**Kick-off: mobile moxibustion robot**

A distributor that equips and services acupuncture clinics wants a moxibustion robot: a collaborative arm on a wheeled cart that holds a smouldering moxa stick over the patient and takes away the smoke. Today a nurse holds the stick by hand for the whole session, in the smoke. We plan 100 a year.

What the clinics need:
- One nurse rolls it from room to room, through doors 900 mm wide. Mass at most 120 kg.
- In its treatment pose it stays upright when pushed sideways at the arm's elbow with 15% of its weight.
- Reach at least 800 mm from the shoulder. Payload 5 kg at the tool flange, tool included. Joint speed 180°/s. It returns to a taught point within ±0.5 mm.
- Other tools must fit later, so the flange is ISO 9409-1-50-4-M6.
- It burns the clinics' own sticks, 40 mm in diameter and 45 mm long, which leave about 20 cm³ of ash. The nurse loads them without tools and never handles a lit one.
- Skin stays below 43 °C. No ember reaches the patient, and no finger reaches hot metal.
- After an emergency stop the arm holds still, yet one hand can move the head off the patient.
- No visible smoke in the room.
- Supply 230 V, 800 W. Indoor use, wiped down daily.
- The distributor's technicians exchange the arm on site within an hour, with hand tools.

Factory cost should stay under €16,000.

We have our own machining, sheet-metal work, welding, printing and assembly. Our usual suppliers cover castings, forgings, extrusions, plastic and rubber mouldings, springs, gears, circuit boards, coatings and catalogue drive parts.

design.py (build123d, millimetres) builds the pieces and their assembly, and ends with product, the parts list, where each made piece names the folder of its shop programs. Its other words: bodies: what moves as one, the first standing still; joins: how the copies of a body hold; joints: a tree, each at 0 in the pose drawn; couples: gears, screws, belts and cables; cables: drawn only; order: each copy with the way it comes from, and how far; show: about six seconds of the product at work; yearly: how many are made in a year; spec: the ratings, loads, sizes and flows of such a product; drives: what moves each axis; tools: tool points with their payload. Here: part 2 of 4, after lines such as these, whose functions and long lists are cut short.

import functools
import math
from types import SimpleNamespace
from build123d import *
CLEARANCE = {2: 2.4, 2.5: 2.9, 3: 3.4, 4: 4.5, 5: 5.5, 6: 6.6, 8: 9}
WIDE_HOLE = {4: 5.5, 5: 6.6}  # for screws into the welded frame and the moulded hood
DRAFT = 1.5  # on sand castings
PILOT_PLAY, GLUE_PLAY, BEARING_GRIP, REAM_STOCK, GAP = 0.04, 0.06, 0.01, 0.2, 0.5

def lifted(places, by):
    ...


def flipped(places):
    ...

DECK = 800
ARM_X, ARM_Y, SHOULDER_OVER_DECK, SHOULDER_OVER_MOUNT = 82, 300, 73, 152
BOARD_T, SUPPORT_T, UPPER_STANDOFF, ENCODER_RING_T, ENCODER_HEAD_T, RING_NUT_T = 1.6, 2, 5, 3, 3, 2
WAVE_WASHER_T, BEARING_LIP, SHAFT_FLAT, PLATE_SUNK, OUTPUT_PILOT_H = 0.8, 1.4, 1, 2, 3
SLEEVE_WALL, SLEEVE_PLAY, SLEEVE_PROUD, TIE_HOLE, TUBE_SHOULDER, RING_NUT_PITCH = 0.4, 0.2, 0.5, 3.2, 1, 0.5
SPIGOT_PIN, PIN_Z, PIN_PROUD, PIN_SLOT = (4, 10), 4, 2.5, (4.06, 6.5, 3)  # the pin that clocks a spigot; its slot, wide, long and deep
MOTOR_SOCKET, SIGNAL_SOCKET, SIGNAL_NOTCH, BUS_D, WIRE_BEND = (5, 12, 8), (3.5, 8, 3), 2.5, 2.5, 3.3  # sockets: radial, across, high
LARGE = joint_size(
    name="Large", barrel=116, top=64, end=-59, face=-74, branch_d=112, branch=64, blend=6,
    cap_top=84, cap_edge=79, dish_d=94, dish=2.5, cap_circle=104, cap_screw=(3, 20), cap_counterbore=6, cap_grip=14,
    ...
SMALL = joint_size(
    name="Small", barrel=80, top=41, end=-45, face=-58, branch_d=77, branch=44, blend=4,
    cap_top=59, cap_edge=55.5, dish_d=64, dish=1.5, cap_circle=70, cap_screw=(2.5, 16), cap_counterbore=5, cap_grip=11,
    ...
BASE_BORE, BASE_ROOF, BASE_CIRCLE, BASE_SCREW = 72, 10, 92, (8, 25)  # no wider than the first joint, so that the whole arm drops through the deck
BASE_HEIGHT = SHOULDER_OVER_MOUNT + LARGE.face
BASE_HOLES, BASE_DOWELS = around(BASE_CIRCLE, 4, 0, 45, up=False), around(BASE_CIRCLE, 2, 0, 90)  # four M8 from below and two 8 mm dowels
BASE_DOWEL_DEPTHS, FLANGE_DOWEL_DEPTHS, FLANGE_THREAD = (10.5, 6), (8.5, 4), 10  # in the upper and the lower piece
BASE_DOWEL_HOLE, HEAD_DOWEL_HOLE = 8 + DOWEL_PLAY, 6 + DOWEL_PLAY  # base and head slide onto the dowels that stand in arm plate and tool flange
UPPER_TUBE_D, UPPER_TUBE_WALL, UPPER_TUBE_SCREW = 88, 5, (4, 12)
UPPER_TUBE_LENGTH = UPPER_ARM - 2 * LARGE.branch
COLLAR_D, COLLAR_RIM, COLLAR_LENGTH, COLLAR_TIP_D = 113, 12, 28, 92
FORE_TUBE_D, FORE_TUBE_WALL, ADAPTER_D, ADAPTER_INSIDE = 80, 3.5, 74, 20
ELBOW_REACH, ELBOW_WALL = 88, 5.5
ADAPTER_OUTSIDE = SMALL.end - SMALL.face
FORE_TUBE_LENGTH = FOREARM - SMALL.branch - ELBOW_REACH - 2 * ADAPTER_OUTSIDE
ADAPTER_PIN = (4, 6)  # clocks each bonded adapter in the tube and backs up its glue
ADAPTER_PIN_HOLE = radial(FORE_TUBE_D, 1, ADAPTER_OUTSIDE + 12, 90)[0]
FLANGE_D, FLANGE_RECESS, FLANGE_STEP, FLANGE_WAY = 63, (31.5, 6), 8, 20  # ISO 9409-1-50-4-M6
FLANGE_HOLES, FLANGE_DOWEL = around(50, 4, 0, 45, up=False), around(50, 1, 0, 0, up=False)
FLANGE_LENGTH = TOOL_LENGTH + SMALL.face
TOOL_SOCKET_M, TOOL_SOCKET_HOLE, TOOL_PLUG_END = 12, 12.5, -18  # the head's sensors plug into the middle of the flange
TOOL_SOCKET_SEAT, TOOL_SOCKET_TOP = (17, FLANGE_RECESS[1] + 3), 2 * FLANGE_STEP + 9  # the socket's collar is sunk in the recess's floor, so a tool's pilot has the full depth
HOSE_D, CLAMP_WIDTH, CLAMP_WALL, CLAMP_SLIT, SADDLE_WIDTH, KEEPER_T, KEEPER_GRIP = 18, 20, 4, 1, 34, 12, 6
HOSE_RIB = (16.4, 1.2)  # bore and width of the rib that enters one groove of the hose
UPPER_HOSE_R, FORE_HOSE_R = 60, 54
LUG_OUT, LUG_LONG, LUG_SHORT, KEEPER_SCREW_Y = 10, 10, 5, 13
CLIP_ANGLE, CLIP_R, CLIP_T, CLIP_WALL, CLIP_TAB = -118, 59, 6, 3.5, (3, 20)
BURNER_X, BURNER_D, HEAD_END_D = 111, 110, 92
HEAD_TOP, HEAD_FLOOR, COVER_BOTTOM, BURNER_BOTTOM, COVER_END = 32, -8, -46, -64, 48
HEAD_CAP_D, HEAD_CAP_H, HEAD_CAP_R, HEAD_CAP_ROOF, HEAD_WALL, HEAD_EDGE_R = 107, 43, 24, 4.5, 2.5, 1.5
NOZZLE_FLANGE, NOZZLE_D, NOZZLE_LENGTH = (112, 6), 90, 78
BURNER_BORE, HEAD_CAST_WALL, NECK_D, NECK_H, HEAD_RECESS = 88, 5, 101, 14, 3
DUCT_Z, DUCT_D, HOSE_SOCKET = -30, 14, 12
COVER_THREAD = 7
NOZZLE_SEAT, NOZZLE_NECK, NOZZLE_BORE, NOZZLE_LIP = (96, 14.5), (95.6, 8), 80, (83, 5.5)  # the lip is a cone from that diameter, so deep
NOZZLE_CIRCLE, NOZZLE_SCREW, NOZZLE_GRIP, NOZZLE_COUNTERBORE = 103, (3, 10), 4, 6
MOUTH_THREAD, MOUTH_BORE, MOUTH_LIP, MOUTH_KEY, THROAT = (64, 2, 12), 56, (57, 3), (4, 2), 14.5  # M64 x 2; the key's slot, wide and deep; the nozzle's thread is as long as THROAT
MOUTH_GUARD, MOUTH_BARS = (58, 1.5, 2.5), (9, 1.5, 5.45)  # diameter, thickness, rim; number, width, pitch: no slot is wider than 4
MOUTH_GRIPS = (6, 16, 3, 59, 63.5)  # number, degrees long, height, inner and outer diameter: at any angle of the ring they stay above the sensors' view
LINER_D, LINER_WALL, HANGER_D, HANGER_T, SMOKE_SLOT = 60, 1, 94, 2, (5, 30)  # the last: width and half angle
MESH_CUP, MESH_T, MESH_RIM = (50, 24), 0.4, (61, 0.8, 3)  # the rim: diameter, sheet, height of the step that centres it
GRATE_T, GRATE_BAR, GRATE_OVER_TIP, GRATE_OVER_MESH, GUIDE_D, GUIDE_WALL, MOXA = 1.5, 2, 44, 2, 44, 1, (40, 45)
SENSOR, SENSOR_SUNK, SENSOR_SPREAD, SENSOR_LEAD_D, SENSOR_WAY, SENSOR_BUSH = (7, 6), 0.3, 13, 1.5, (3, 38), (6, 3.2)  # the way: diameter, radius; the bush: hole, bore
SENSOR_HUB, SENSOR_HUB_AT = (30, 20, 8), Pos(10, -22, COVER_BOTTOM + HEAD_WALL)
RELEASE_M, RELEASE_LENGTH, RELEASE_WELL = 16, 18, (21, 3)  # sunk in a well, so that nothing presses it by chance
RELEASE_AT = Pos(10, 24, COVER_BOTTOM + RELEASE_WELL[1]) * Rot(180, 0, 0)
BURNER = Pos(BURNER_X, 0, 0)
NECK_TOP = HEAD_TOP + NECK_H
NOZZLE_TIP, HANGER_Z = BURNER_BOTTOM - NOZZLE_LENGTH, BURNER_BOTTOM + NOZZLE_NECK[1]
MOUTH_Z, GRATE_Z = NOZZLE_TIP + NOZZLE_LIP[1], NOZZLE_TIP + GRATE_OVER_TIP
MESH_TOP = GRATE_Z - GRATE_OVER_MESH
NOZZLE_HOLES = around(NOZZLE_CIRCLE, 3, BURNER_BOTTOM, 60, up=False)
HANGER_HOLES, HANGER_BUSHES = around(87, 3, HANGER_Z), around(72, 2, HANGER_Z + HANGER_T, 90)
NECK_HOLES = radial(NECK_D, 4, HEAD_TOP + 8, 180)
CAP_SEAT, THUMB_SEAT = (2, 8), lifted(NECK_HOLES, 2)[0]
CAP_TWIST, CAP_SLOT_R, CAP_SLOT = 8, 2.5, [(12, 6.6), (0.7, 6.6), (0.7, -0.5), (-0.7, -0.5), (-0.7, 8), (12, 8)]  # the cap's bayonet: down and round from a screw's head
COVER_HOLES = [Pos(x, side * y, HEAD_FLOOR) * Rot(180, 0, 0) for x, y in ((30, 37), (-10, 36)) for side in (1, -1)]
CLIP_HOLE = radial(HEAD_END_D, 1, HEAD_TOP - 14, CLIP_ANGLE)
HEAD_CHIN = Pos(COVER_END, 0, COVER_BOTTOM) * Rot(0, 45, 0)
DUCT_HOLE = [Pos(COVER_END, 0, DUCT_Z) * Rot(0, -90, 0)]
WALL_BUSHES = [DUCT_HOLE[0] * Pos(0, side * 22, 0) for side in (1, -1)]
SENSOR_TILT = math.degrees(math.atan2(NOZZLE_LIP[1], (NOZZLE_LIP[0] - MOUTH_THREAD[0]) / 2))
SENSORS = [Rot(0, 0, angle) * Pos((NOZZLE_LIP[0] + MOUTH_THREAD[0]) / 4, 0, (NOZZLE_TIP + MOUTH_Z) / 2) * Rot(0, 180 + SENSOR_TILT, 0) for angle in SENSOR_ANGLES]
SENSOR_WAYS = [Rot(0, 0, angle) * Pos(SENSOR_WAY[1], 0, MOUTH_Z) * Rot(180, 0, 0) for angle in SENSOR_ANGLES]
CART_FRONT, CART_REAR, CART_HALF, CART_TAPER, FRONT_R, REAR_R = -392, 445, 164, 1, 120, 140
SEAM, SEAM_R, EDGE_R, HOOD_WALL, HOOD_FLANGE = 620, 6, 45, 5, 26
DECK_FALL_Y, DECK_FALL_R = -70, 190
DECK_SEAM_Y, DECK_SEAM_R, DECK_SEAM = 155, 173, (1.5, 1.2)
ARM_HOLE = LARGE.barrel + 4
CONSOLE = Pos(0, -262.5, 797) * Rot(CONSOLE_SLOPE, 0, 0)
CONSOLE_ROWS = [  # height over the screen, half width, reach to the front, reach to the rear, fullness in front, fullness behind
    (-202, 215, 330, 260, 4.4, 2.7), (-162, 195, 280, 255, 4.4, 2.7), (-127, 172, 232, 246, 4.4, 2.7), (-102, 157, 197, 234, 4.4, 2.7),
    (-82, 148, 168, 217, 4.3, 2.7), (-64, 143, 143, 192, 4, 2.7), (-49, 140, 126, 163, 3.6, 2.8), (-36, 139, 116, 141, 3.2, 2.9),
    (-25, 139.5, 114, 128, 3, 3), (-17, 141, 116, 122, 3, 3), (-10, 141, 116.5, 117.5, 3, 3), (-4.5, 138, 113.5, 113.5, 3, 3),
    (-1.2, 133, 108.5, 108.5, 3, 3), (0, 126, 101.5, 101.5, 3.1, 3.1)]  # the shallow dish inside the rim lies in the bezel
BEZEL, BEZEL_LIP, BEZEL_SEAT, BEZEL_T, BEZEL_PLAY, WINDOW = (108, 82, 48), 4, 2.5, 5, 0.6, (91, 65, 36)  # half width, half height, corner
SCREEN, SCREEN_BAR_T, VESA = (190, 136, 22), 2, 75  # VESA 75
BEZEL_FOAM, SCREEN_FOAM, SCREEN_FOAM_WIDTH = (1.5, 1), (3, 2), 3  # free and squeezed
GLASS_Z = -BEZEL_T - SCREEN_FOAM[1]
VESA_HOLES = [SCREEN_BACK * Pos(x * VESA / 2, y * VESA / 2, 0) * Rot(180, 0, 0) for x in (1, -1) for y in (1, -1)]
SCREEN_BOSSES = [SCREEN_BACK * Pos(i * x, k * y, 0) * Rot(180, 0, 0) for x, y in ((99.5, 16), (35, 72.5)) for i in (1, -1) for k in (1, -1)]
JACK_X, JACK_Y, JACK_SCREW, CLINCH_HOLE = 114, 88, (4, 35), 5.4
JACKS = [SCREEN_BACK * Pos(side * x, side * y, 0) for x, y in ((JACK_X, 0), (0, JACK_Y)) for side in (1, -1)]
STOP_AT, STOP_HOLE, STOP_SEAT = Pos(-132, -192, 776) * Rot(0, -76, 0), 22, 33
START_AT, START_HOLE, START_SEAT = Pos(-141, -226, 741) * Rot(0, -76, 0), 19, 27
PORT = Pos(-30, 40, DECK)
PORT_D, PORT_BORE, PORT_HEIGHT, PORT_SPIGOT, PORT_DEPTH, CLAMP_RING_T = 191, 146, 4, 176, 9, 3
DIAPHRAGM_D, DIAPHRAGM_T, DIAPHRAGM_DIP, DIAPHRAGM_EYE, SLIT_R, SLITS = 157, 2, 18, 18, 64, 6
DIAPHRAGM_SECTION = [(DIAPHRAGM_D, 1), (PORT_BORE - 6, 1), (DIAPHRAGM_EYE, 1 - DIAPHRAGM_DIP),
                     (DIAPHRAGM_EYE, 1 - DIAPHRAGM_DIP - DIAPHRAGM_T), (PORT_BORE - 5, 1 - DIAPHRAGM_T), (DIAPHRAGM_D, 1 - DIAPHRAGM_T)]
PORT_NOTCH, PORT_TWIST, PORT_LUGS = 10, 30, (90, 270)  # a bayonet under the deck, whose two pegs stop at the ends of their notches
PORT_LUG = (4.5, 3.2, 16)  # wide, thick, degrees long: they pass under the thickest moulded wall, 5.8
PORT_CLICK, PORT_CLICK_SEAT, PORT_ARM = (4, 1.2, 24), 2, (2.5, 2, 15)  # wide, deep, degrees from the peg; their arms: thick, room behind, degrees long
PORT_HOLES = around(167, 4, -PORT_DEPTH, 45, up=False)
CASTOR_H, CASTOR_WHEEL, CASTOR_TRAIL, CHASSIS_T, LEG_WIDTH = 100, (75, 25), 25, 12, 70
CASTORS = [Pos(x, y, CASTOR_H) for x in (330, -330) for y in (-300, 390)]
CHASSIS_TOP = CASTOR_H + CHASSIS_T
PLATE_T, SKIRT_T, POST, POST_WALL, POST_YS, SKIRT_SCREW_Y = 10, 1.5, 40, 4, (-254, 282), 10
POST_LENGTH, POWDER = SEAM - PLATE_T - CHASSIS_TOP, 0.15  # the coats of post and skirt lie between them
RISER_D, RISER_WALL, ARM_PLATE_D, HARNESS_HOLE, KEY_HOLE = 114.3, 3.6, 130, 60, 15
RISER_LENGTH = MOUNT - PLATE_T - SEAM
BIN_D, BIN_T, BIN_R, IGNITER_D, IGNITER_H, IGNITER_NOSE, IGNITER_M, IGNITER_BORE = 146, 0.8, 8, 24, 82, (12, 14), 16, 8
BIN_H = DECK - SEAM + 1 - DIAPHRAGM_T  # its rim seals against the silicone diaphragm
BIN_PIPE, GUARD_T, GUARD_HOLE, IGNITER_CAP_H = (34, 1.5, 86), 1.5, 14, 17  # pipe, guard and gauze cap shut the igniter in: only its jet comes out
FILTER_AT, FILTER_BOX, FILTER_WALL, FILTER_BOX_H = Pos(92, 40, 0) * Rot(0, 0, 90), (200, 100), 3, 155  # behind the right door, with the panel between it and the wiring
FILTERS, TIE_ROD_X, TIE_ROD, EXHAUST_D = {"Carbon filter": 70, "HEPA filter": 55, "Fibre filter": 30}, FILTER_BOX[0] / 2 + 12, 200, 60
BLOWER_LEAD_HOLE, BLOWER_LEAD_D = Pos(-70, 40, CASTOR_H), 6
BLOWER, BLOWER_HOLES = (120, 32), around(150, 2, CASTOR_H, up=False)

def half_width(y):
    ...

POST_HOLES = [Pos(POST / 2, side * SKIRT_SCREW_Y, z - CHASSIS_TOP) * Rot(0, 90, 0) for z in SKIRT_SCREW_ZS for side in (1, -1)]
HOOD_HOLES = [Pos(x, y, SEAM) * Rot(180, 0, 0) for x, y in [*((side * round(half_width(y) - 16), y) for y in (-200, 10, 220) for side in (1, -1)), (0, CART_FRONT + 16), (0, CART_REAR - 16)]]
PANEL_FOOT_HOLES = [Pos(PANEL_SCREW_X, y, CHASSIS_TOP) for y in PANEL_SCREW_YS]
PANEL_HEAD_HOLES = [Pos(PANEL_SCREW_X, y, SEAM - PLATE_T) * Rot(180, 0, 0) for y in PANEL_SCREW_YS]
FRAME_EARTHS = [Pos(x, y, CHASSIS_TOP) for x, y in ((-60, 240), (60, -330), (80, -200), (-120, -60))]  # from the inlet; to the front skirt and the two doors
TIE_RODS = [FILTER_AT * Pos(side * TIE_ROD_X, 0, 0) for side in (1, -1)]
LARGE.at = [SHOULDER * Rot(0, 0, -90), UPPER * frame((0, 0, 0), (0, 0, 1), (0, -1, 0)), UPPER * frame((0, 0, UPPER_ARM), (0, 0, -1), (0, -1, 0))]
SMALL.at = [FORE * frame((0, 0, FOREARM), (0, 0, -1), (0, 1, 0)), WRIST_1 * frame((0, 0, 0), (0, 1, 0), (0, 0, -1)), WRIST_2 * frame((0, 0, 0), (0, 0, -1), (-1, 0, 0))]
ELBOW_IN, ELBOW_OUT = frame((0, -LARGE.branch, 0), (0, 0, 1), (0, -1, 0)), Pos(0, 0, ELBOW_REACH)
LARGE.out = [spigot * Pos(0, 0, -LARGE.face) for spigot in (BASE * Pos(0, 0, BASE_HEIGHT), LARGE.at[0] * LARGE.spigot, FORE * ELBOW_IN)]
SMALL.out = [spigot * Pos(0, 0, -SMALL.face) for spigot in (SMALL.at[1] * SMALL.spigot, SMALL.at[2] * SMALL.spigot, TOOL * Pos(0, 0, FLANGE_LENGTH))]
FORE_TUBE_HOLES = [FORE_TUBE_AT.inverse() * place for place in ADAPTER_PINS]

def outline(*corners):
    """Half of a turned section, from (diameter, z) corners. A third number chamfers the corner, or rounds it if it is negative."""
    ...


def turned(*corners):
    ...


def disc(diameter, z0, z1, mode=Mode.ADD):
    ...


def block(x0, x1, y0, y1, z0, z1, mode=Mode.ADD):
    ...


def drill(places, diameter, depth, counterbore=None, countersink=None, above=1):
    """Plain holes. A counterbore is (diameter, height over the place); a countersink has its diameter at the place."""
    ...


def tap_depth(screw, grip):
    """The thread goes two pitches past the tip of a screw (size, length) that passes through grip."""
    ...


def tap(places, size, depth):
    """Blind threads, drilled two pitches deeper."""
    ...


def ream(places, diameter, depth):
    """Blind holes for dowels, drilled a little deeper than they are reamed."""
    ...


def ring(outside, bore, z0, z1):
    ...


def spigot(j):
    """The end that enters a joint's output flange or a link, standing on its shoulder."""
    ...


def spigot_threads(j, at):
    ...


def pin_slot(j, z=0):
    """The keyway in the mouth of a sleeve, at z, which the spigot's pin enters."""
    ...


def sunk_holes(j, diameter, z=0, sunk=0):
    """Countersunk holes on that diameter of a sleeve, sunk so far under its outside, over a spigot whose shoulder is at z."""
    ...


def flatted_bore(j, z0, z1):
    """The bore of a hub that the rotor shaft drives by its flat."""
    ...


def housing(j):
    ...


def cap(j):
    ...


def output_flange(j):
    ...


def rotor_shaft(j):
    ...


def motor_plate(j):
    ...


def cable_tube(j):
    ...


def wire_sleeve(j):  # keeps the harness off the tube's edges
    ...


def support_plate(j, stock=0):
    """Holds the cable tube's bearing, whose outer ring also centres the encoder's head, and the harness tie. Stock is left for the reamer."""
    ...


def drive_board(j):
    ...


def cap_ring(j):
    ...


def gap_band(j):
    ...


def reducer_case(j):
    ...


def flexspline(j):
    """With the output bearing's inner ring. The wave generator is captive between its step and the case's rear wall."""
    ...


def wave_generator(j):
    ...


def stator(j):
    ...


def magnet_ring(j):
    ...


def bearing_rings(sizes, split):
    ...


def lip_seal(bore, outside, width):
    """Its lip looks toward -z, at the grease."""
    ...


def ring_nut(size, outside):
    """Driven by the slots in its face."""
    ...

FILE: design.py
def brake_body(j):
    (d, _), hub, disc_d, middle = j.brake, j.nose_d + 5, j.brake_circle - 7, j.plate_top + 3
    with BuildPart() as part:
        revolve(outline((hub, j.plate_top), (d, j.plate_top), (d, j.brake_top, 0.5), (hub, j.brake_top), (hub, middle + 1.1), (disc_d + 1, middle + 1.1), (disc_d + 1, middle - 1.1), (hub, middle - 1.1)), Axis.Z)
        drill(lifted(j.brake_holes, j.brake[1]), CLEARANCE[j.brake_screw[0]], j.brake[1])
        drill(j.rotor_head_holes, 2, 4.5)
    return part.part


def brake_disc(j):
    """The rotor nut clamps its hub between the rear bearing and the encoder ring."""
    with BuildPart() as part:
        disc(j.nose_d + 3.5, j.rear_bearing + j.bearing[2], j.brake_top + GAP)
        disc(j.brake_circle - 7, j.plate_top + 2, j.plate_top + 4)
        disc(j.nose_d, j.rear_bearing, j.plate_top + GAP, Mode.SUBTRACT)
        add(flatted_bore(j, j.plate_top, j.shaft_top), mode=Mode.SUBTRACT)
    return part.part


def rotor_encoder_ring(j):
    with BuildPart() as part:
        disc(j.rotor_ring_d, j.brake_top + GAP, j.brake_top + GAP + ENCODER_RING_T)
        add(flatted_bore(j, j.brake_top, j.shaft_top), mode=Mode.SUBTRACT)
    return part.part


def rotor_encoder_head(j):
    with BuildPart() as part:
        revolve(Rot(0, 0, 30) * outline((j.rotor_ring_d + 1, j.brake_top), (j.brake[0], j.brake_top), (j.brake[0], j.brake_top + ENCODER_RING_T), (j.rotor_ring_d + 1, j.brake_top + ENCODER_RING_T)), Axis.Z, 60)
        drill(lifted(j.rotor_head_holes, ENCODER_RING_T), CLEARANCE[2], ENCODER_RING_T)
    return part.part


def output_encoder_ring(j):
    low, high = j.output_ring_z, j.output_ring_z + ENCODER_RING_T
    return turned((j.tube[0], low), (j.output_ring_d, low), (j.output_ring_d, high), (j.tube_nut_d, high), (j.tube_nut_d, j.tube_bearing_z), (j.tube[0], j.tube_bearing_z))


def output_encoder_head(j):
    with BuildPart() as part:
        add(ring(j.output_head_d, j.tube_bearing[1], j.support_z - ENCODER_HEAD_T, j.support_z))
        drill(j.output_head_holes, 2, ENCODER_HEAD_T)
    return part.part


def standoff(j, length):
    """A brass hexagon spacer, with a stud below and a thread above."""
    size = j.board_m
    with BuildPart() as part:
        with BuildSketch():
            RegularPolygon(size - 0.25, 6, major_radius=False)
        extrude(amount=length)
        disc(size, -j.stud, 0)
        disc(size, length - 4.5, length, Mode.SUBTRACT)
    return part.part


def bush(hole, length, bore=None):
    """A rubber bush in a cable's hole, with its collar on z = 0."""
    bore = bore or hole - 1
    return turned((bore, -length), (hole + 0.3, -length), (hole + 0.3, 0), (hole + 2, 0), (hole + 2, 1), (bore, 1))


def harness_tie(j):
    """A cable tie on a barbed push-in foot: the twist of the harness ends here, not at its plug."""
    foot, bend, wide = j.harness_foot, j.harness_bend, j.lanes[2] - j.lanes[0] + BUS_D
    height = foot.Z + (bend.Z - foot.Z) * (foot.X - j.tie_r) / (foot.X - bend.X) - j.tie.position.Z
    neck, under = TIE_HOLE - 0.2, -SUPPORT_T - 0.2
    with BuildPart() as part:
        add(turned((0, under - 1.6), (neck - 1, under - 1.6), (TIE_HOLE + 0.7, under), (neck, under), (neck, 0), (6, 0), (6, 1), (2.5, 1), (2.5, height), (0, height)))
        block(-0.5, 0.5, -3, 3, under - 2, 0, Mode.SUBTRACT)
        for wall, mode, half in ((1.6, Mode.ADD, 1.25), (0, Mode.SUBTRACT, 3)):
            with BuildSketch(Plane.YZ), Locations((0, height)):
                SlotOverall(wide + 1.2 + wall, BUS_D + 1.2 + wall)
            extrude(amount=half, both=True, mode=mode)
    return part.part


def socket(sizes):
    """A keyed plug in its socket."""
    deep, wide, high = sizes
    with BuildPart() as part:
        block(-deep / 2, deep / 2, -wide / 2, wide / 2, 0, high)
        chamfer(part.edges().filter_by(Axis.Z).group_by(Axis.Y)[-1], deep / 4)
    return part.part


def module(j):
    """Every piece of one joint, in the joint's frame or at its own z = 0."""
    (inner, outer), (tube_inner, tube_outer) = bearing_rings(j.bearing, j.ring_split), bearing_rings(j.tube_bearing, j.tube_nut_d + 0.1)
    return SimpleNamespace(
        housing=housing(j), cap=cap(j), cap_ring=cap_ring(j), band=gap_band(j), flange=output_flange(j), shaft=rotor_shaft(j), plate=motor_plate(j),
        tube=cable_tube(j), sleeve=wire_sleeve(j), bush=bush(j.lead_hole_d, j.plate_t), support=support_plate(j), board=drive_board(j), case=reducer_case(j), flexspline=flexspline(j), wave=wave_generator(j),
        stator=stator(j), magnets=magnet_ring(j), inner=inner, outer=outer, washer=ring(j.bearing[1] - 0.5, j.lip_d, 0, WAVE_WASHER_T),
        seal=lip_seal(j.nose_d, *j.seal), output_seal=lip_seal(j.tip_d, j.output_pilot, j.seal[1]), tube_inner=tube_inner, tube_outer=tube_outer,
        rotor_nut=ring_nut(j.nose_d, j.nose_d + 4), tube_nut=ring_nut(j.tube[0], j.tube_nut_d), harness_socket=socket(j.harness_socket),
        brake=brake_body(j), disc=brake_disc(j), rotor_ring=rotor_encoder_ring(j), rotor_head=rotor_encoder_head(j),
        output_ring=output_encoder_ring(j), output_head=output_encoder_head(j),
        lower_standoff=standoff(j, j.standoff), upper_standoff=standoff(j, UPPER_STANDOFF), tie=harness_tie(j))


# ================================================================ base, links and tool flange
def base_section():
    j, roof = LARGE, BASE_HEIGHT - BASE_ROOF
    top, pilot = BASE_HEIGHT + j.spigot_length - 0.3, j.spigot_d - PILOT_PLAY
    return outline((BASE_BORE, 0, 0.5), (j.barrel, 0, 1), (j.barrel, BASE_HEIGHT, 0.5), (pilot, BASE_HEIGHT), (pilot, top, 0.8), (j.spigot_bore, top), (j.spigot_bore, roof), (BASE_BORE, roof, -3))


def make_base():
    with BuildPart() as part:
        revolve(base_section(), Axis.Z)
        tap(BASE_HOLES, BASE_SCREW[0], tap_depth(BASE_SCREW, PLATE_T))
        ream(flipped(BASE_DOWELS), BASE_DOWEL_HOLE, BASE_DOWEL_DEPTHS[0])
        spigot_threads(LARGE, Pos(0, 0, BASE_HEIGHT))
    return part.part


def tube_section(outside, wall, length, seat, depth):
    bore = outside - 2 * wall
    return outline((seat, 0, 0.5), (outside, 0), (outside, length), (seat, length, 0.5), (seat, length - depth), (bore, length - depth), (bore, depth), (seat, depth))


def upper_tube_section():
    return tube_section(UPPER_TUBE_D, UPPER_TUBE_WALL, UPPER_TUBE_LENGTH, LARGE.spigot_d, LARGE.spigot_length + 1)


def make_upper_arm_tube():
    with BuildPart() as part:
        revolve(upper_tube_section(), Axis.Z)
        for z in (0, UPPER_TUBE_LENGTH - LARGE.spigot_length):
            sunk_holes(LARGE, UPPER_TUBE_D, z)
        with BuildSketch(Plane.YZ), Locations((0, 0), (0, UPPER_TUBE_LENGTH)):  # slots for the spigots' pins, under the collars
            RectangleRounded(PIN_SLOT[0], 2 * PIN_SLOT[1], 1.5)
        extrude(amount=UPPER_TUBE_D, mode=Mode.SUBTRACT)
    return part.part


def make_collar():
    bore, inside = UPPER_TUBE_D + 0.3, COLLAR_D - 5
    with BuildPart() as part:
        revolve(outline((inside, 0), (COLLAR_D, 0, -0.8), (COLLAR_D, COLLAR_RIM, -3), (COLLAR_TIP_D, COLLAR_LENGTH, -1), (bore, COLLAR_LENGTH),
                        (bore, COLLAR_LENGTH - 9), (bore + 7, COLLAR_LENGTH - 9), (inside, COLLAR_RIM - 1)), Axis.Z)
    return part.part


def elbow_loft(inset=0, first=0, last=90):
    """Round sections that fan out about the inside of the bend, from the large joint's barrel to the forearm's."""
    pivot, r0, r1 = Vector(0, -LARGE.branch, ELBOW_REACH), LARGE.barrel / 2 - 1, FORE_TUBE_D / 2
    sections = []
    for k in range(9):
        angle = math.radians(first + (last - first) * k / 8)
        way = Vector(0, math.sin(angle), -math.cos(angle))
        reach = lambda down, across: 1 / math.hypot(way.Z / down, way.Y / across)
        near, far = reach(ELBOW_REACH - r0, LARGE.branch - r1), reach(ELBOW_REACH + r0, LARGE.branch + r1)
        sections.append(Wire.make_circle((far - near) / 2 - inset, Plane(pivot + way * (near + far) / 2, x_dir=-way, z_dir=(0, -way.Z, way.Y))))
    return Solid.make_loft(sections[:5]) + Solid.make_loft(sections[4:])


def elbow_room():
    room = elbow_loft(ELBOW_WALL, 8, 81)
    return room.fillet(3, room.faces().filter_by(GeomType.PLANE).edges())


def make_elbow():
    with BuildPart() as part:
        add(elbow_loft())
        add(elbow_room(), mode=Mode.SUBTRACT)
        for j, end in ((LARGE, ELBOW_IN), (SMALL, ELBOW_OUT)):
            with Locations(end):
                add(spigot(j))
                disc(j.spigot_bore, -20, j.spigot_length, Mode.SUBTRACT)
            spigot_threads(j, end)
    return part.part


def fore_tube_section():
    return tube_section(FORE_TUBE_D, FORE_TUBE_WALL, FORE_TUBE_LENGTH, ADAPTER_D, ADAPTER_INSIDE + 1)


def make_forearm_tube():
    with BuildPart() as part:
        revolve(fore_tube_section(), Axis.Z)
        drill(FORE_TUBE_HOLES, ADAPTER_PIN[0], FORE_TUBE_WALL + 1)
    return part.part


def adapter_section():
    j, end, inside = SMALL, ADAPTER_OUTSIDE + ADAPTER_INSIDE, ADAPTER_D - 0.1
    return outline((j.spigot_d, 0, 0.5), (j.cup_d, 0, 0.5), (j.cup_d, ADAPTER_OUTSIDE), (inside, ADAPTER_OUTSIDE), (inside, end, 0.8), (j.spigot_d + 4, end),
                   (j.spigot_d + 4, ADAPTER_OUTSIDE + 2), (j.spigot_d, ADAPTER_OUTSIDE))


def make_forearm_adapter():
    with BuildPart() as part:
        revolve(adapter_section(), Axis.Z)
        sunk_holes(SMALL, SMALL.cup_d)
        add(pin_slot(SMALL), mode=Mode.SUBTRACT)
        drill([ADAPTER_PIN_HOLE], ADAPTER_PIN[0], ADAPTER_PIN[1] + 1)
    return part.part


def tool_flange_section():
    j, (recess, deep), top = SMALL, FLANGE_RECESS, FLANGE_LENGTH + SMALL.spigot_length - 0.3
    return outline((recess, 0, 0.5), (FLANGE_D - PILOT_PLAY, 0, 0.5), (FLANGE_D - PILOT_PLAY, FLANGE_STEP), (j.barrel, FLANGE_STEP, 1), (j.barrel, FLANGE_LENGTH, 0.5),
                   (j.spigot_d - PILOT_PLAY, FLANGE_LENGTH), (j.spigot_d - PILOT_PLAY, top, 0.8), (j.spigot_bore, top), (j.spigot_bore, 2 * FLANGE_STEP, -2),
                   (TOOL_SOCKET_HOLE, 2 * FLANGE_STEP), (TOOL_SOCKET_HOLE, TOOL_SOCKET_SEAT[1]), TOOL_SOCKET_SEAT, (TOOL_SOCKET_SEAT[0], deep), (recess, deep))


def make_tool_flange():  # ISO 9409-1-50-4-M6
    with BuildPart() as part:
        revolve(tool_flange_section(), Axis.Z)
        tap(FLANGE_HOLES, 6, FLANGE_THREAD)
        ream(FLANGE_DOWEL, 6, FLANGE_DOWEL_DEPTHS[0])
        spigot_threads(SMALL, Pos(0, 0, FLANGE_LENGTH))
    return part.part


def make_tool_socket():
    deep, top = TOOL_SOCKET_SEAT[1], TOOL_SOCKET_TOP
    return turned((8, deep - 3), (16, deep - 3, 0.5), (16, deep), (TOOL_SOCKET_M, deep), (TOOL_SOCKET_M, top), (0, top), (0, deep + 5), (8, deep + 5))


def make_tool_plug():
    face = FLANGE_RECESS[1]
    return turned((0, TOOL_PLUG_END), (12, TOOL_PLUG_END, 1), (12, face), (8, face), (8, face + 6, 0.5), (0, face + 6))


# ================================================================ hose clamps
def hose_seat():
    """The room that saddle and keeper leave for the hose."""
    bore, (rib, width), end = HOSE_D + 0.2, HOSE_RIB, CLAMP_WIDTH / 2
    return turned((0, -end), (bore, -end), (bore, -width / 2), (rib, -width / 2), (rib, width / 2), (bore, width / 2), (bore, end), (0, end))


def lug_screws(tube):
    """The two pinch screws of a clamp, which go in from the plain half."""
    return [Pos(-CLAMP_SLIT / 2 - LUG_SHORT, side * (tube / 2 + CLAMP_WALL + LUG_OUT / 2 - 1), 0) * Rot(0, -90, 0) for side in (1, -1)]


def keeper_screws(hose_r):
    return [Pos(hose_r + KEEPER_GRIP, side * KEEPER_SCREW_Y, 0) * Rot(0, 90, 0) for side in (1, -1)]


def clamp_half(tube, hose_r=None):
    """A plain half band, or with hose_r the half that carries the hose's saddle."""
    reach, side = tube / 2 + CLAMP_WALL + LUG_OUT - 1, 1 if hose_r else -1
    with BuildPart() as part:
        with BuildSketch() as plan:
            Circle(tube / 2 + CLAMP_WALL)
            RectangleRounded(CLAMP_SLIT + 2 * (LUG_LONG if hose_r else LUG_SHORT), 2 * reach, 2)
            if hose_r:
                fillet([v for v in plan.vertices() if abs(math.hypot(v.X, v.Y) - tube / 2 - CLAMP_WALL) < 0.01 and 1 < v.X < 2 * LUG_LONG], 7)
                Rectangle(hose_r, SADDLE_WIDTH, align=(Align.MIN, Align.CENTER))
                fillet([v for v in plan.vertices() if abs(abs(v.Y) - SADDLE_WIDTH / 2) < 0.01 and v.X < hose_r - 1], 12)
            Circle(tube / 2, mode=Mode.SUBTRACT)
            with Locations((side * (reach + CLAMP_SLIT / 2), 0)):
                Rectangle(2 * reach, 3 * reach, mode=Mode.INTERSECT)
        extrude(amount=CLAMP_WIDTH / 2, both=True)
        drill(lug_screws(tube), 2.3 if hose_r else 3.2, LUG_SHORT + CLAMP_SLIT + LUG_LONG - 1.5)
        if hose_r:
            add(Pos(hose_r, 0, 0) * hose_seat(), mode=Mode.SUBTRACT)
            drill(keeper_screws(hose_r), 2.3, KEEPER_GRIP + 9)
    return part.part


def make_upper_saddle(): return clamp_half(UPPER_TUBE_D, UPPER_HOSE_R)
def make_upper_strap(): return clamp_half(UPPER_TUBE_D)
def make_forearm_saddle(): return clamp_half(FORE_TUBE_D, FORE_HOSE_R)
def make_forearm_strap(): return clamp_half(FORE_TUBE_D)


def make_hose_keeper():
    with BuildPart() as part:
        block(0, KEEPER_T, -SADDLE_WIDTH / 2, SADDLE_WIDTH / 2, -CLAMP_WIDTH / 2, CLAMP_WIDTH / 2)
        fillet(part.edges().filter_by(Axis.Z).group_by(Axis.X)[-1], 4)
        add(hose_seat(), mode=Mode.SUBTRACT)
        drill(keeper_screws(0), 3.2, KEEPER_GRIP, counterbore=(5.9, KEEPER_T))
    return part.part


def make_wrist_clip():
    """A ring for the hose, on a tab that lies on the head's round end."""
    with BuildPart() as part:
        with Locations((CLIP_R, 0, 0)):
            disc(HOSE_D + 2 + 2 * CLIP_WALL, HEAD_TOP - CLIP_T, HEAD_TOP)
        block(HEAD_END_D / 2 - 2, HEAD_END_D / 2 + CLIP_TAB[0], -CLIP_TAB[1] / 2, CLIP_TAB[1] / 2, HEAD_TOP - 19, HEAD_TOP)
        with Locations((CLIP_R, 0, 0)):
            disc(HOSE_D + 2, HEAD_TOP - CLIP_T, HEAD_TOP, Mode.SUBTRACT)
        disc(HEAD_END_D, 0, HEAD_TOP, Mode.SUBTRACT)
        drill(lifted([Rot(0, 0, -CLIP_ANGLE) * CLIP_HOLE[0]], CLIP_TAB[0]), CLEARANCE[3], CLIP_TAB[0] + 1)
    return part.part


# ================================================================ head
def head_plan(inset=0):
    """The hull of the flange's end and the burner."""
    r0, r1 = HEAD_END_D / 2 - inset, BURNER_D / 2 - inset
    lean = math.asin((r1 - r0) / BURNER_X)
    touch = lambda x, r, side: (x - r * math.sin(lean), side * r * math.cos(lean))
    with BuildSketch() as plan:
        with BuildLine():
            ThreePointArc(touch(0, r0, 1), (-r0, 0), touch(0, r0, -1))
            ThreePointArc(touch(BURNER_X, r1, -1), (BURNER_X + r1, 0), touch(BURNER_X, r1, 1))
            for side in (1, -1):
                Line(touch(0, r0, side), touch(BURNER_X, r1, side))
        make_face()
    return plan.sketch


def head_skin(stock=0):
    """The body's outside; stock lies on the faces that are milled."""
    lean = math.degrees(math.asin((BURNER_D - HEAD_END_D) / 2 / BURNER_X))
    with BuildPart() as skin:
        extrude(Pos(0, 0, BURNER_BOTTOM + 2) * head_plan(), HEAD_TOP + stock - BURNER_BOTTOM - 2)
        for side in (1, -1):  # under the cover the flat sides run into the round burner at 45 degrees
            with Locations(Rot(0, 0, side * lean) * Pos(0, side * HEAD_END_D / 2, COVER_BOTTOM + 2) * Rot(side * 45, 0, 0)):
                block(-100, 200, -60, 60, -60, 0, Mode.SUBTRACT)
        block(-100, COVER_END - stock, -100, 100, -100, HEAD_FLOOR - stock, Mode.SUBTRACT)
        with Locations(*[HEAD_CHIN * Rot(side * DRAFT, 0, 0) for side in (1, -1)]):
            block(-15, 60, -100, 100, -60, 0, Mode.SUBTRACT)
        with Locations(BURNER):
            disc(BURNER_D, BURNER_BOTTOM - stock, HEAD_TOP + stock)
    return skin.part


def burner_room():
    """The cored inside of the burner, between its two rims"""
    with BuildPart() as room:
        with BuildSketch(Plane.XY.offset(COVER_BOTTOM + HEAD_CAST_WALL + 1)) as plan:
            add(head_plan(HEAD_CAST_WALL))
            with Locations((COVER_END + HEAD_CAST_WALL, 0)):
                Rectangle(200, 200, align=(Align.MIN, Align.CENTER), mode=Mode.INTERSECT)
            fillet(plan.vertices().group_by(Axis.X)[0], 10)
        extrude(amount=HEAD_TOP - COVER_BOTTOM - 2 * HEAD_CAST_WALL - 2)
        fillet(room.edges().group_by(Axis.Z)[0] + room.edges().group_by(Axis.Z)[-1], 3)
    return room.part


def make_head_body():
    with BuildPart() as part:
        add(head_skin())
        fillet(part.faces().sort_by(Axis.Z)[-1].outer_wire().edges(), HEAD_EDGE_R)
        with Locations(BURNER):
            add(turned((0, HEAD_TOP), (NECK_D, HEAD_TOP), (NECK_D, NECK_TOP, 0.5), (0, NECK_TOP)))
            disc(BURNER_BORE, BURNER_BOTTOM, NECK_TOP, Mode.SUBTRACT)
            disc(NOZZLE_SEAT[0], BURNER_BOTTOM, BURNER_BOTTOM + NOZZLE_SEAT[1], Mode.SUBTRACT)
        add(burner_room(), mode=Mode.SUBTRACT)
        disc(SMALL.barrel + 1, HEAD_RECESS, HEAD_TOP, Mode.SUBTRACT)
        disc(FLANGE_D, 0, HEAD_RECESS, Mode.SUBTRACT)
        disc(FLANGE_WAY, HEAD_FLOOR, 0, Mode.SUBTRACT)
        drill(lifted(FLANGE_HOLES, -HEAD_FLOOR), CLEARANCE[6], -HEAD_FLOOR)
        ream(flipped(FLANGE_DOWEL), HEAD_DOWEL_HOLE, FLANGE_DOWEL_DEPTHS[1])
        drill(DUCT_HOLE, DUCT_D, HEAD_CAST_WALL + 1)
        drill(WALL_BUSHES, SENSOR_BUSH[0], HEAD_CAST_WALL + 1)
        tap(COVER_HOLES, 3, COVER_THREAD)
        tap([BURNER * place for place in NOZZLE_HOLES], NOZZLE_SCREW[0], tap_depth(NOZZLE_SCREW, NOZZLE_GRIP))
        drill([BURNER * place for place in NECK_HOLES], 3, (NECK_D - BURNER_BORE) / 2 + 1)
        drill(CLIP_HOLE, 3, (HEAD_END_D - SMALL.barrel) / 2)
    return part.part


def make_head_cover():
    """Hides the flange screws, holds the sensors' hub and the release button, and leads the smoke from the burner to the hose, whose cuff is bonded into the socket."""
    with BuildPart() as part:
        extrude(Pos(0, 0, COVER_BOTTOM) * head_plan(), HEAD_FLOOR - COVER_BOTTOM)
        fillet(part.edges().group_by(Axis.Z)[0], 3)
        extrude(Pos(0, 0, COVER_BOTTOM + HEAD_WALL) * head_plan(HEAD_WALL), 50, mode=Mode.SUBTRACT)
        with Locations(Pos(0, 0, DUCT_Z) * Rot(0, 90, 0)):
            disc(DUCT_D + 4, -HEAD_END_D / 2 + 3, COVER_END)
            disc(HOSE_D + 5, -HEAD_END_D / 2, -HEAD_END_D / 2 + HOSE_SOCKET + 2)
            disc(HOSE_D + 0.2, -HEAD_END_D, -HEAD_END_D / 2 + HOSE_SOCKET, Mode.SUBTRACT)
            disc(DUCT_D, -HEAD_END_D, COVER_END, Mode.SUBTRACT)
        with Locations(*COVER_HOLES):
            disc(10, 0, HEAD_FLOOR - COVER_BOTTOM - 1)
        drill(lifted(COVER_HOLES, 4), CLEARANCE[3], 4, counterbore=(6.5, 40))
        well, deep = RELEASE_WELL
        with Locations(RELEASE_AT):
            disc(well + 2 * HEAD_WALL, -HEAD_WALL, deep)
        drill([RELEASE_AT], RELEASE_M + 0.4, HEAD_WALL + 1, counterbore=(well, deep + 1))
        block(COVER_END - 0.2, 200, -100, 100, -100, 0, Mode.SUBTRACT)
    return part.part


def head_cap_section():
    top, bore = HEAD_TOP + HEAD_CAP_H, NECK_D + 0.5
    return outline((bore, HEAD_TOP, 0.5), (HEAD_CAP_D, HEAD_TOP), (HEAD_CAP_D, top, -HEAD_CAP_R), (0, top), (0, top - HEAD_CAP_ROOF), (bore, top - HEAD_CAP_ROOF, 5 - HEAD_CAP_R))


def make_head_cap():
    """It comes off to load a stick: a bayonet on three screw heads, locked by the thumb screw."""
    with BuildPart() as part:
        revolve(head_cap_section(), Axis.Z)
        with BuildSketch(THUMB_SEAT):
            SlotCenterToCenter(*CAP_SEAT)
        extrude(amount=5, mode=Mode.SUBTRACT)
        drill([THUMB_SEAT], CLEARANCE[3], 3)
        with BuildSketch(*lifted(NECK_HOLES[1:], -2)):
            Polygon(*CAP_SLOT[::-1], align=None)
            offset(amount=CAP_SLOT_R)
        extrude(amount=8, mode=Mode.SUBTRACT)
    return part.part

def nozzle_section(core=MOUTH_THREAD[0]):
    """Core is the bore in which the mouth ring's thread is cut."""
    (flange, thick), top, tip, neck, size = NOZZLE_FLANGE, BURNER_BOTTOM, NOZZLE_TIP, NOZZLE_NECK[0], MOUTH_THREAD[0]
    mouth = MOUTH_Z + (size - core) / 2 * math.tan(math.radians(SENSOR_TILT))
    return outline((NOZZLE_D - 1, tip, -2), (NOZZLE_D + 1, top - thick - 7, -12), (flange - 7, top - thick), (flange, top - thick, -2), (flange, top, -1.5), (neck, top),
                   (neck, HANGER_Z, 0.5), (NOZZLE_BORE, HANGER_Z), (NOZZLE_BORE, MOUTH_Z + THROAT), (core, MOUTH_Z + THROAT), (core, mouth), (NOZZLE_LIP[0], tip))


def make_nozzle():
    with BuildPart() as part:
        revolve(nozzle_section(), Axis.Z)
        drill(lifted(NOZZLE_HOLES, NOZZLE_GRIP), CLEARANCE[NOZZLE_SCREW[0]], NOZZLE_GRIP, counterbore=(NOZZLE_COUNTERBORE, 10))
        drill(HANGER_HOLES, 2.3, 9)
        d, deep = SENSOR[0], SENSOR[1] + SENSOR_SUNK
        with Locations(*SENSORS):
            add(turned((0, -deep - 0.3 * d), (d, -deep), (d, 1), (0, 1)), mode=Mode.SUBTRACT)
        drill(SENSOR_WAYS, SENSOR_WAY[0], THROAT + 1)
    return part.part


def mouth_ring_section(groove=True):
    (size, _, length), (lip, high), (guard, thick, _), top = MOUTH_THREAD, MOUTH_LIP, MOUTH_GUARD, MESH_TOP - MESH_RIM[1]
    seat = MOUTH_Z + high + thick + 0.1
    catch = [(guard + 0.2, seat), (guard + 0.2, MOUTH_Z + high), (lip, MOUTH_Z + high)] if groove else [(lip, seat)]
    return outline((lip, MOUTH_Z, 0.8), (size, MOUTH_Z), (size, MOUTH_Z + length, 1.3), (LINER_D, MOUTH_Z + length), (LINER_D, top), (MOUTH_BORE, top, 0.3), (MOUTH_BORE, seat), *catch)


def make_mouth_ring():
    """Carries the guard, and clamps the gauze cup against the liner. After each stick it is undone by its grips, cold, and the cup is lifted out and emptied. The slot takes a flat key if the ring sticks."""
    (wide, deep), (count, angle, high, inside, outside) = MOUTH_KEY, MOUTH_GRIPS
    with BuildPart() as part:
        revolve(mouth_ring_section(), Axis.Z)
        block(-MOUTH_THREAD[0], MOUTH_THREAD[0], -wide / 2, wide / 2, MOUTH_Z, MOUTH_Z + deep, Mode.SUBTRACT)
        for k in range(count):
            revolve(Rot(0, 0, (k + 0.5) * 360 / count - angle / 2) * outline((inside, MOUTH_Z - high), (outside, MOUTH_Z - high), (outside, MOUTH_Z + 1), (inside, MOUTH_Z + 1)), Axis.Z, angle)
    return part.part


def make_mouth_guard():
    """Its slots, just under 4 mm wide, keep fingers and skin 8 mm off the hot gauze. It touches only PTFE, and lies in the cold air that the blower draws in."""
    (d, thick, rim), (count, width, pitch) = MOUTH_GUARD, MOUTH_BARS
    with BuildPart() as part:
        with BuildSketch():
            Circle(d / 2)
            Circle(d / 2 - rim, mode=Mode.SUBTRACT)
            with GridLocations(pitch, 0, count, 1):
                Rectangle(width, d)
            Circle(d / 2, mode=Mode.INTERSECT)
        extrude(amount=thick)
    return part.part


# ---- the burner, a stainless insert that hangs in the nozzle. Nothing of it touches the head's body,
# and the hanger meets the nozzle 40 above the ember
def make_heat_liner():
    return ring(LINER_D, LINER_D - 2 * LINER_WALL, MESH_TOP, HANGER_Z)


def make_liner_hanger():
    """The smoke leaves through its four slots."""
    with BuildPart() as part:
        with BuildSketch():
            Circle(HANGER_D / 2)
            Circle(GUIDE_D / 2 + 0.1, mode=Mode.SUBTRACT)
            width, half = SMOKE_SLOT
            for middle in range(45, 360, 90):
                SlotArc(Edge.make_circle((GUIDE_D + width) / 2 + HANGER_T, Plane.XY, middle - half, middle + half), width, mode=Mode.SUBTRACT)
            for places, hole in ((HANGER_HOLES, CLEARANCE[3]), (HANGER_BUSHES, SENSOR_BUSH[0])):
                with Locations(*[(place.position.X, place.position.Y) for place in places]):
                    Circle(hole / 2, mode=Mode.SUBTRACT)
        extrude(amount=HANGER_T)
    return part.part


def make_moxa_guide():
    """The stick drops in from above and sinks by its weight as it burns away, so the ember stays on the grate and no stub is left."""
    return ring(GUIDE_D, GUIDE_D - 2 * GUIDE_WALL, GRATE_Z + GRATE_T, HEAD_TOP)


def make_moxa_grate():
    with BuildPart() as part:
        with BuildSketch() as bars:
            Circle(GUIDE_D / 2)
            Circle(GUIDE_D / 2 - GRATE_BAR, mode=Mode.SUBTRACT)
            with GridLocations(GUIDE_D / 4, 0, 3, 1):
                Rectangle(GRATE_BAR, GUIDE_D)
            Circle(GUIDE_D / 2, mode=Mode.INTERSECT)
        extrude(amount=GRATE_T)
    return part.part


def make_ash_mesh():  # a cup of woven gauze in a rim. Air and heat pass its 0.25 mm openings, which aren't drawn
    """It has 49 cm3 under the grate for a stick's 20 cm3 of ash, and the draught goes through its wall above the ash."""
    (d, high), (rim, sheet, step), pilot = MESH_CUP, MESH_RIM, MOUTH_BORE - 0.4
    inside, ledge = d - 2 * MESH_T, high - step
    return turned((0, 0), (d, 0, -3), (d, ledge), (pilot, ledge), (pilot, high - sheet), (rim, high - sheet), (rim, high), (pilot - 2 * sheet, high),
                  (pilot - 2 * sheet, ledge + sheet), (inside, ledge + sheet), (inside, MESH_T, MESH_T - 3), (0, MESH_T))


def make_moxa_stick():
    return turned((0, 0), (MOXA[0], 0, 1), (MOXA[0], MOXA[1], 1), (0, MOXA[1]))


def make_sensor():
    d, length = SENSOR
    return turned((0, -length), (d, -length, 0.4), (d, 0), (0, 0))


def make_sensor_hub():
    long, wide, high = SENSOR_HUB
    with BuildPart() as part:
        block(-long / 2, long / 2, -wide / 2, wide / 2, 0, high)
        fillet(part.edges().filter_by(Axis.Z), 1)
    return part.part


def make_release_button():
    return turned((0, -RELEASE_LENGTH), (RELEASE_M, -RELEASE_LENGTH), (RELEASE_M, 0), (18, 0), (18, 2, 0.8), (12, 2), (12, 1.5), (0, 1.5))


# ================================================================ cart
def cart_plan(inset=0):
    with BuildSketch() as plan:
        Polygon(*[(side * (half_width(y) - inset), y) for side, y in ((1, CART_FRONT + inset), (1, CART_REAR - inset), (-1, CART_REAR - inset), (-1, CART_FRONT + inset))], align=None)
        fillet(plan.vertices().group_by(Axis.Y)[0], FRONT_R - inset)
        fillet(plan.vertices().group_by(Axis.Y)[-1], REAR_R - inset)
    return plan.sketch


def cushion(half_x, half_y, corner, inset=0):
    """The screen's outline: four shallow arcs with round corners."""
    with BuildSketch() as shape:
        Rectangle(3 * half_x, 3 * half_y)
        for way, half, radius in (((1, 0), half_x, 2.5 * half_x), ((0, 1), half_y, 7 * half_y)):
            for side in (1, -1):
                with Locations(Vector(*way) * side * (half - radius)):
                    Circle(radius - inset, mode=Mode.INTERSECT)
        fillet([v for v in shape.vertices() if abs(v.X) > 1 and abs(v.Y) > 1], corner - inset)
    return shape.sketch


def console_loft(inset):
    """The console's neck and rim, which flare out until they meet the cart's walls and deck; with inset, the face that far inside."""
    def section(height, half, front, rear, full_front, full_rear):
        for k in range(48):
            c, s = -math.sin(k * math.pi / 24), math.cos(k * math.pi / 24)
            reach, full = (rear, full_rear) if s > 0 else (front, full_front)
            r = (abs(c) ** full + abs(s) ** full) ** (-1 / full)
            yield Vector(half * r * c, reach * r * s, height)

    rows, wires = [list(section(*row)) for row in CONSOLE_ROWS], []
    for i, row in enumerate(rows):
        points = []
        for k, point in enumerate(row):
            up = Vector(0, 0, 1) if i == 0 else (point - rows[i - 1][k]).normalized() + (rows[i + 1][k] - point).normalized() if i + 1 < len(rows) else None
            points.append(point - ((row[(k + 1) % 48] - row[k - 1]).cross(up).normalized() if up else Vector(0, 0, 1)) * inset)
        wires.append(Wire([Edge.make_spline(points, periodic=True, parameters=list(range(49)))]))
    return CONSOLE * Solid.make_loft(wires)


def deck_body(inset):
    """The deck with its round edges; toward the front it falls away under the console."""
    with BuildPart() as deck:
        extrude(Pos(0, 0, SEAM - 60) * cart_plan(inset), DECK - SEAM + 60 - inset)
        with BuildSketch(Plane.YZ):
            with BuildLine():
                fall = CenterArc((DECK_FALL_Y, DECK - DECK_FALL_R), DECK_FALL_R - inset, 90, 80)
                Polyline(fall @ 1, fall @ 1 + (fall % 1) * 120, (2 * CART_FRONT, SEAM - 100), (2 * CART_FRONT, DECK + 10), (DECK_FALL_Y, DECK + 10), fall @ 0)
            make_face()
        extrude(amount=2 * CART_HALF, both=True, mode=Mode.SUBTRACT)
        walls = [edge for face in deck.faces() if abs(face.normal_at().Z) < 0.001 for edge in face.edges()]
        fillet([e for e in walls if walls.count(e) == 1 and e.center().Z > SEAM - 50], EDGE_R - inset)
    return deck.part


@functools.cache
def hood_skin(inset=0):
    """The hood as a solid; with inset, the room inside its wall."""
    with BuildPart() as skin:
        add(console_loft(inset))
        extrude(Pos(0, 0, SEAM - 60) * cart_plan(inset), 400, mode=Mode.INTERSECT)
        add(deck_body(inset))
        split(bisect_by=Plane.XY.offset(SEAM + inset), keep=Keep.TOP)
        fillet(skin.edges().group_by(Axis.Z)[0], SEAM_R - inset)
        for at, seat in ((STOP_AT, STOP_SEAT), (START_AT, START_SEAT)):  # flat seats for the buttons
            with Locations(at):
                add(turned((0, -inset), (seat + 1.2 * inset, -inset, -1.5 - inset), (seat + 20 + 2.4 * inset, 20), (0, 20)), mode=Mode.SUBTRACT)
    return skin.part


def hood_opening():
    with BuildSketch() as opening:
        add(cart_plan(HOOD_FLANGE))
        with Locations((ARM_X, ARM_Y)):
            Circle(ARM_PLATE_D / 2 + 2)
        fillet([v for v in opening.vertices() if abs(math.hypot(v.X - ARM_X, v.Y - ARM_Y) - ARM_PLATE_D / 2 - 2) < 0.01 and abs(v.Y - ARM_Y) > 1], 10)
    return opening.sketch


DECK_SEAM_ANGLES = (80, 145)


def port_notches():
    """On the edge of the port's hole: the ways of the bayonet's pegs, and the seats of its detents."""
    edge, (width, _, angle) = (PORT_SPIGOT + 1) / 2, PORT_CLICK
    with BuildSketch() as notches:
        for lug in PORT_LUGS:
            SlotArc(Edge.make_circle(edge, Plane.XY, lug - PORT_TWIST, lug), PORT_NOTCH)
            with PolarLocations(edge, 1, lug + angle):
                SlotCenterToCenter(PORT_CLICK_SEAT, width)
    return notches.sketch


def make_hood():
    with BuildPart() as part:
        add(hood_skin())
        add(hood_skin(HOOD_WALL), mode=Mode.SUBTRACT)
        extrude(Pos(0, 0, SEAM) * hood_opening(), HOOD_WALL + 1, mode=Mode.SUBTRACT)
        drill(HOOD_HOLES, 5, HOOD_WALL + 1)
        drill([Pos(ARM_X, ARM_Y, DECK)], ARM_HOLE, 25)
        drill([PORT], PORT_SPIGOT + 1, 12)
        extrude(PORT * port_notches(), 12, both=True, mode=Mode.SUBTRACT)
        extrude(CONSOLE * Pos(0, 0, -BEZEL_SEAT) * cushion(*BEZEL), 5, mode=Mode.SUBTRACT)
        extrude(CONSOLE * Pos(0, 0, -2 * HOOD_WALL) * cushion(*BEZEL, BEZEL_LIP), 10, mode=Mode.SUBTRACT)
        drill([STOP_AT], STOP_HOLE + 0.3, HOOD_WALL + 1)
        drill([START_AT], START_HOLE + 0.2, HOOD_WALL + 1)
        with BuildSketch(Plane.XY.offset(DECK)):  # the seam across the deck is a routed groove
            SlotArc(Edge.make_circle(DECK_SEAM_R, Plane((0, DECK_SEAM_Y, 0)), *DECK_SEAM_ANGLES), DECK_SEAM[0])
        extrude(amount=DECK_SEAM[1], both=True, mode=Mode.SUBTRACT)
    return part.part


def make_screen_bezel():
    with BuildPart() as part:
        extrude(cushion(*BEZEL, BEZEL_PLAY), BEZEL_FOAM[1] - BEZEL_SEAT)
        extrude(cushion(*BEZEL, BEZEL_LIP + BEZEL_PLAY), -BEZEL_T)
        extrude(cushion(*WINDOW), -BEZEL_T, mode=Mode.SUBTRACT)
        loft([Pos(0, 0, z) * cushion(*WINDOW, -wider) for z, wider in ((-2.2, -0.5), (0.2, 11))], mode=Mode.SUBTRACT)
        with Locations(*SCREEN_BOSSES):
            disc(7, GLASS_Z - SCREEN[2] + BEZEL_T - 1, 0)
        drill(SCREEN_BOSSES, 2.3, 10)
    return part.part


def foam_frame(outside, inside, thickness):
    """A gasket of closed-cell foam, as it is cut."""
    with BuildPart() as part:
        with BuildSketch():
            add(outside)
            add(inside, mode=Mode.SUBTRACT)
        extrude(amount=thickness)
    return part.part


def make_bezel_gasket(): return foam_frame(cushion(*BEZEL, BEZEL_PLAY), cushion(*BEZEL, BEZEL_LIP), BEZEL_FOAM[0])
def make_screen_gasket(): return foam_frame(cushion(*WINDOW, -SCREEN_FOAM_WIDTH), cushion(*WINDOW), SCREEN_FOAM[0])


def make_screen_bar():
    """Holds the glass against its gasket in the bezel, clear of the hood."""
    with BuildPart() as part:
        with BuildSketch():
            RectangleRounded(2 * JACK_X + 14, 46, 5)
            RectangleRounded(VESA + 15, 2 * JACK_Y + 14, 5)
            RectangleRounded(VESA - 20, VESA - 20, 5, mode=Mode.SUBTRACT)
            for places, hole in ((VESA_HOLES, CLEARANCE[4]), (SCREEN_BOSSES, CLEARANCE[3]), (JACKS, CLINCH_HOLE)):
                with Locations(*[(place.position.X, place.position.Y) for place in places]):
                    Circle(hole / 2, mode=Mode.SUBTRACT)
        extrude(amount=SCREEN_BAR_T)
    return part.part


def make_port_ring():
    seat, play, free = DIAPHRAGM_D + 1, 0.5, 0.6
    (wide, high, span), (thick, room, long), (click, deep, angle) = PORT_LUG, PORT_ARM, PORT_CLICK
    with BuildPart() as part:
        revolve(outline((PORT_BORE, 1), (PORT_BORE, PORT_HEIGHT, -1), (PORT_D, PORT_HEIGHT, -2), (PORT_D, 0), (PORT_SPIGOT, 0), (PORT_SPIGOT, -PORT_DEPTH, 0.5), (seat, -PORT_DEPTH), (seat, 1)), Axis.Z)
        for lug in PORT_LUGS:
            with Locations(Rot(0, 0, lug) * Pos(PORT_SPIGOT / 2 + play, 0, 0)):
                disc(PORT_NOTCH - 0.4, -PORT_DEPTH, 0)
            for start, end, d0, d1, z0, z1, mode in (  # the lug, the room for the arm, and the arm
                    (0, span, PORT_SPIGOT - 2, PORT_SPIGOT + 2 * wide, -PORT_DEPTH, high - PORT_DEPTH, Mode.ADD),
                    (angle - 4, angle + long, PORT_SPIGOT - 2 * (thick + room), PORT_SPIGOT + 1, -PORT_DEPTH, 0, Mode.SUBTRACT),
                    (angle - 3, angle + long + 1, PORT_SPIGOT - 2 * thick, PORT_SPIGOT - 0.4, free - PORT_DEPTH, -free, Mode.ADD)):
                revolve(Rot(0, 0, lug + start) * outline((d0, z0), (d1, z0), (d1, z1), (d0, z1)), Axis.Z, end - start, mode=mode)
            with BuildSketch(Rot(0, 0, lug + angle) * Pos(PORT_SPIGOT / 2 + play, 0, -free)):  # a ridge with 45 degree ramps
                half = click / 2 - 0.3
                Polygon((-1, -half - 1), (deep, deep - half), (deep, half - deep), (-1, half + 1), align=None)
            extrude(amount=2 * free - PORT_DEPTH)
        drill(PORT_HOLES, 2.3, 8.5)
    return part.part


def make_clamp_ring():
    low, top = -PORT_DEPTH - CLAMP_RING_T, 1.4 - DIAPHRAGM_T
    with BuildPart() as part:
        revolve(outline((PORT_BORE + 4, low), (PORT_SPIGOT, low), (PORT_SPIGOT, -PORT_DEPTH), (DIAPHRAGM_D + 0.5, -PORT_DEPTH), (DIAPHRAGM_D + 0.5, top, 0.5), (PORT_BORE + 4, top)), Axis.Z)
        drill(lifted(PORT_HOLES, CLAMP_RING_T), 3.2, CLAMP_RING_T)
    return part.part


def make_diaphragm():
    with BuildPart() as part:
        revolve(outline(*DIAPHRAGM_SECTION), Axis.Z)
        with BuildSketch():
            with PolarLocations(0, SLITS, 45):
                Polygon((6, -1.8), (SLIT_R, -0.6), (SLIT_R, 0.6), (6, 1.8), align=None)
        extrude(amount=2 * DIAPHRAGM_DIP, both=True, mode=Mode.SUBTRACT)
    return part.part


# ---- inside and below the hood
def make_ash_bin():
    inside = BIN_D - 2 * BIN_T
    return turned((IGNITER_D + 1, 0), (BIN_D, 0, -BIN_R - BIN_T), (BIN_D, BIN_H), (inside, BIN_H), (inside, BIN_T, -BIN_R), (IGNITER_D + 1, BIN_T))


def make_bin_pipe():
    d, wall, length = BIN_PIPE
    return ring(d, d - 2 * wall, BIN_T, BIN_T + length)


def make_igniter_guard():
    return ring(BIN_PIPE[0], GUARD_HOLE, 0, GUARD_T)


def make_igniter_cap():  # a cone of woven gauze, spot-welded on the guard. The jet passes its 0.25 mm openings, which aren't drawn
    """What drops through the port's eye slides off it into the bin."""
    d, foot = BIN_PIPE[0], 2
    return turned((0, IGNITER_CAP_H), (d - 2 * foot, MESH_T), (d, MESH_T), (d, 0), (d - 2 * foot - 0.4, 0), (0, IGNITER_CAP_H - 0.6))


def chassis_plan():
    with BuildSketch() as plan:
        add(cart_plan(-4))
        for y in {place.position.Y for place in CASTORS}:
            with Locations((0, y)):
                SlotCenterToCenter(2 * CASTORS[0].position.X, LEG_WIDTH)
        with Locations(FILTER_AT):
            Circle(EXHAUST_D / 2, mode=Mode.SUBTRACT)
    return plan.sketch


CHASSIS_THREADS = [(flipped(CASTORS), 12), ([place * Pos(0, 0, CHASSIS_TOP) for place in TIE_RODS], 6),
                   (PANEL_FOOT_HOLES, 5), ([FILTER_AT * place for place in BLOWER_HOLES] + FRAME_EARTHS, 4)]


def make_chassis():
    with BuildPart() as part:
        extrude(Pos(0, 0, CASTOR_H) * chassis_plan(), CHASSIS_T)
        for places, size in CHASSIS_THREADS:
            drill(places, size, CHASSIS_T)
        drill([BLOWER_LEAD_HOLE * Pos(0, 0, CHASSIS_T)], BLOWER_LEAD_D, CHASSIS_T)
    return part.part


def top_plate_plan():
    with BuildSketch() as plan:
        add(cart_plan(SKIRT_T + GAP))
        for x0, x1, y0, y1 in ((-80, 80, -360, -280), (-128, -8, -228, -25), (38, 128, -228, -25), (-132, -8, 105, 250), (38, 132, 105, 225), (-115, 10, 275, 375)):
            with Locations(((x0 + x1) / 2, (y0 + y1) / 2)):
                RectangleRounded(x1 - x0, y1 - y0, 25, mode=Mode.SUBTRACT)
        with Locations((ARM_X, ARM_Y)):
            Circle(HARNESS_HOLE / 2, mode=Mode.SUBTRACT)
            with Locations(*[(place.position.X, place.position.Y) for place in BASE_HOLES]):  # a straight key reaches the base's screws from the cabinet
                Circle(KEY_HOLE / 2, mode=Mode.SUBTRACT)
        with Locations((PORT.position.X, PORT.position.Y)):
            Circle(IGNITER_M / 2 + 0.25, mode=Mode.SUBTRACT)
    return plan.sketch


def make_top_plate():
    with BuildPart() as part:
        extrude(Pos(0, 0, SEAM - PLATE_T) * top_plate_plan(), PLATE_T)
        drill(lifted(HOOD_HOLES, PLATE_T), WIDE_HOLE[4], PLATE_T)
        drill(PANEL_HEAD_HOLES, 5, PLATE_T)
    return part.part


def make_post():
    with BuildPart() as part:
        with BuildSketch():
            RectangleRounded(POST, POST, 1.5 * POST_WALL)
            RectangleRounded(POST - 2 * POST_WALL, POST - 2 * POST_WALL, 0.5 * POST_WALL, mode=Mode.SUBTRACT)
        extrude(amount=POST_LENGTH)
        drill(POST_HOLES, 4, POST_WALL + 1)
    return part.part


def make_riser():
    return ring(RISER_D, RISER_D - 2 * RISER_WALL, 0, RISER_LENGTH)


def make_arm_plate():
    with BuildPart() as part:
        add(ring(ARM_PLATE_D, HARNESS_HOLE, -PLATE_T, 0))
        drill(flipped(BASE_HOLES), CLEARANCE[BASE_SCREW[0]], PLATE_T)
        ream(BASE_DOWELS, 8, BASE_DOWEL_DEPTHS[1])
    return part.part
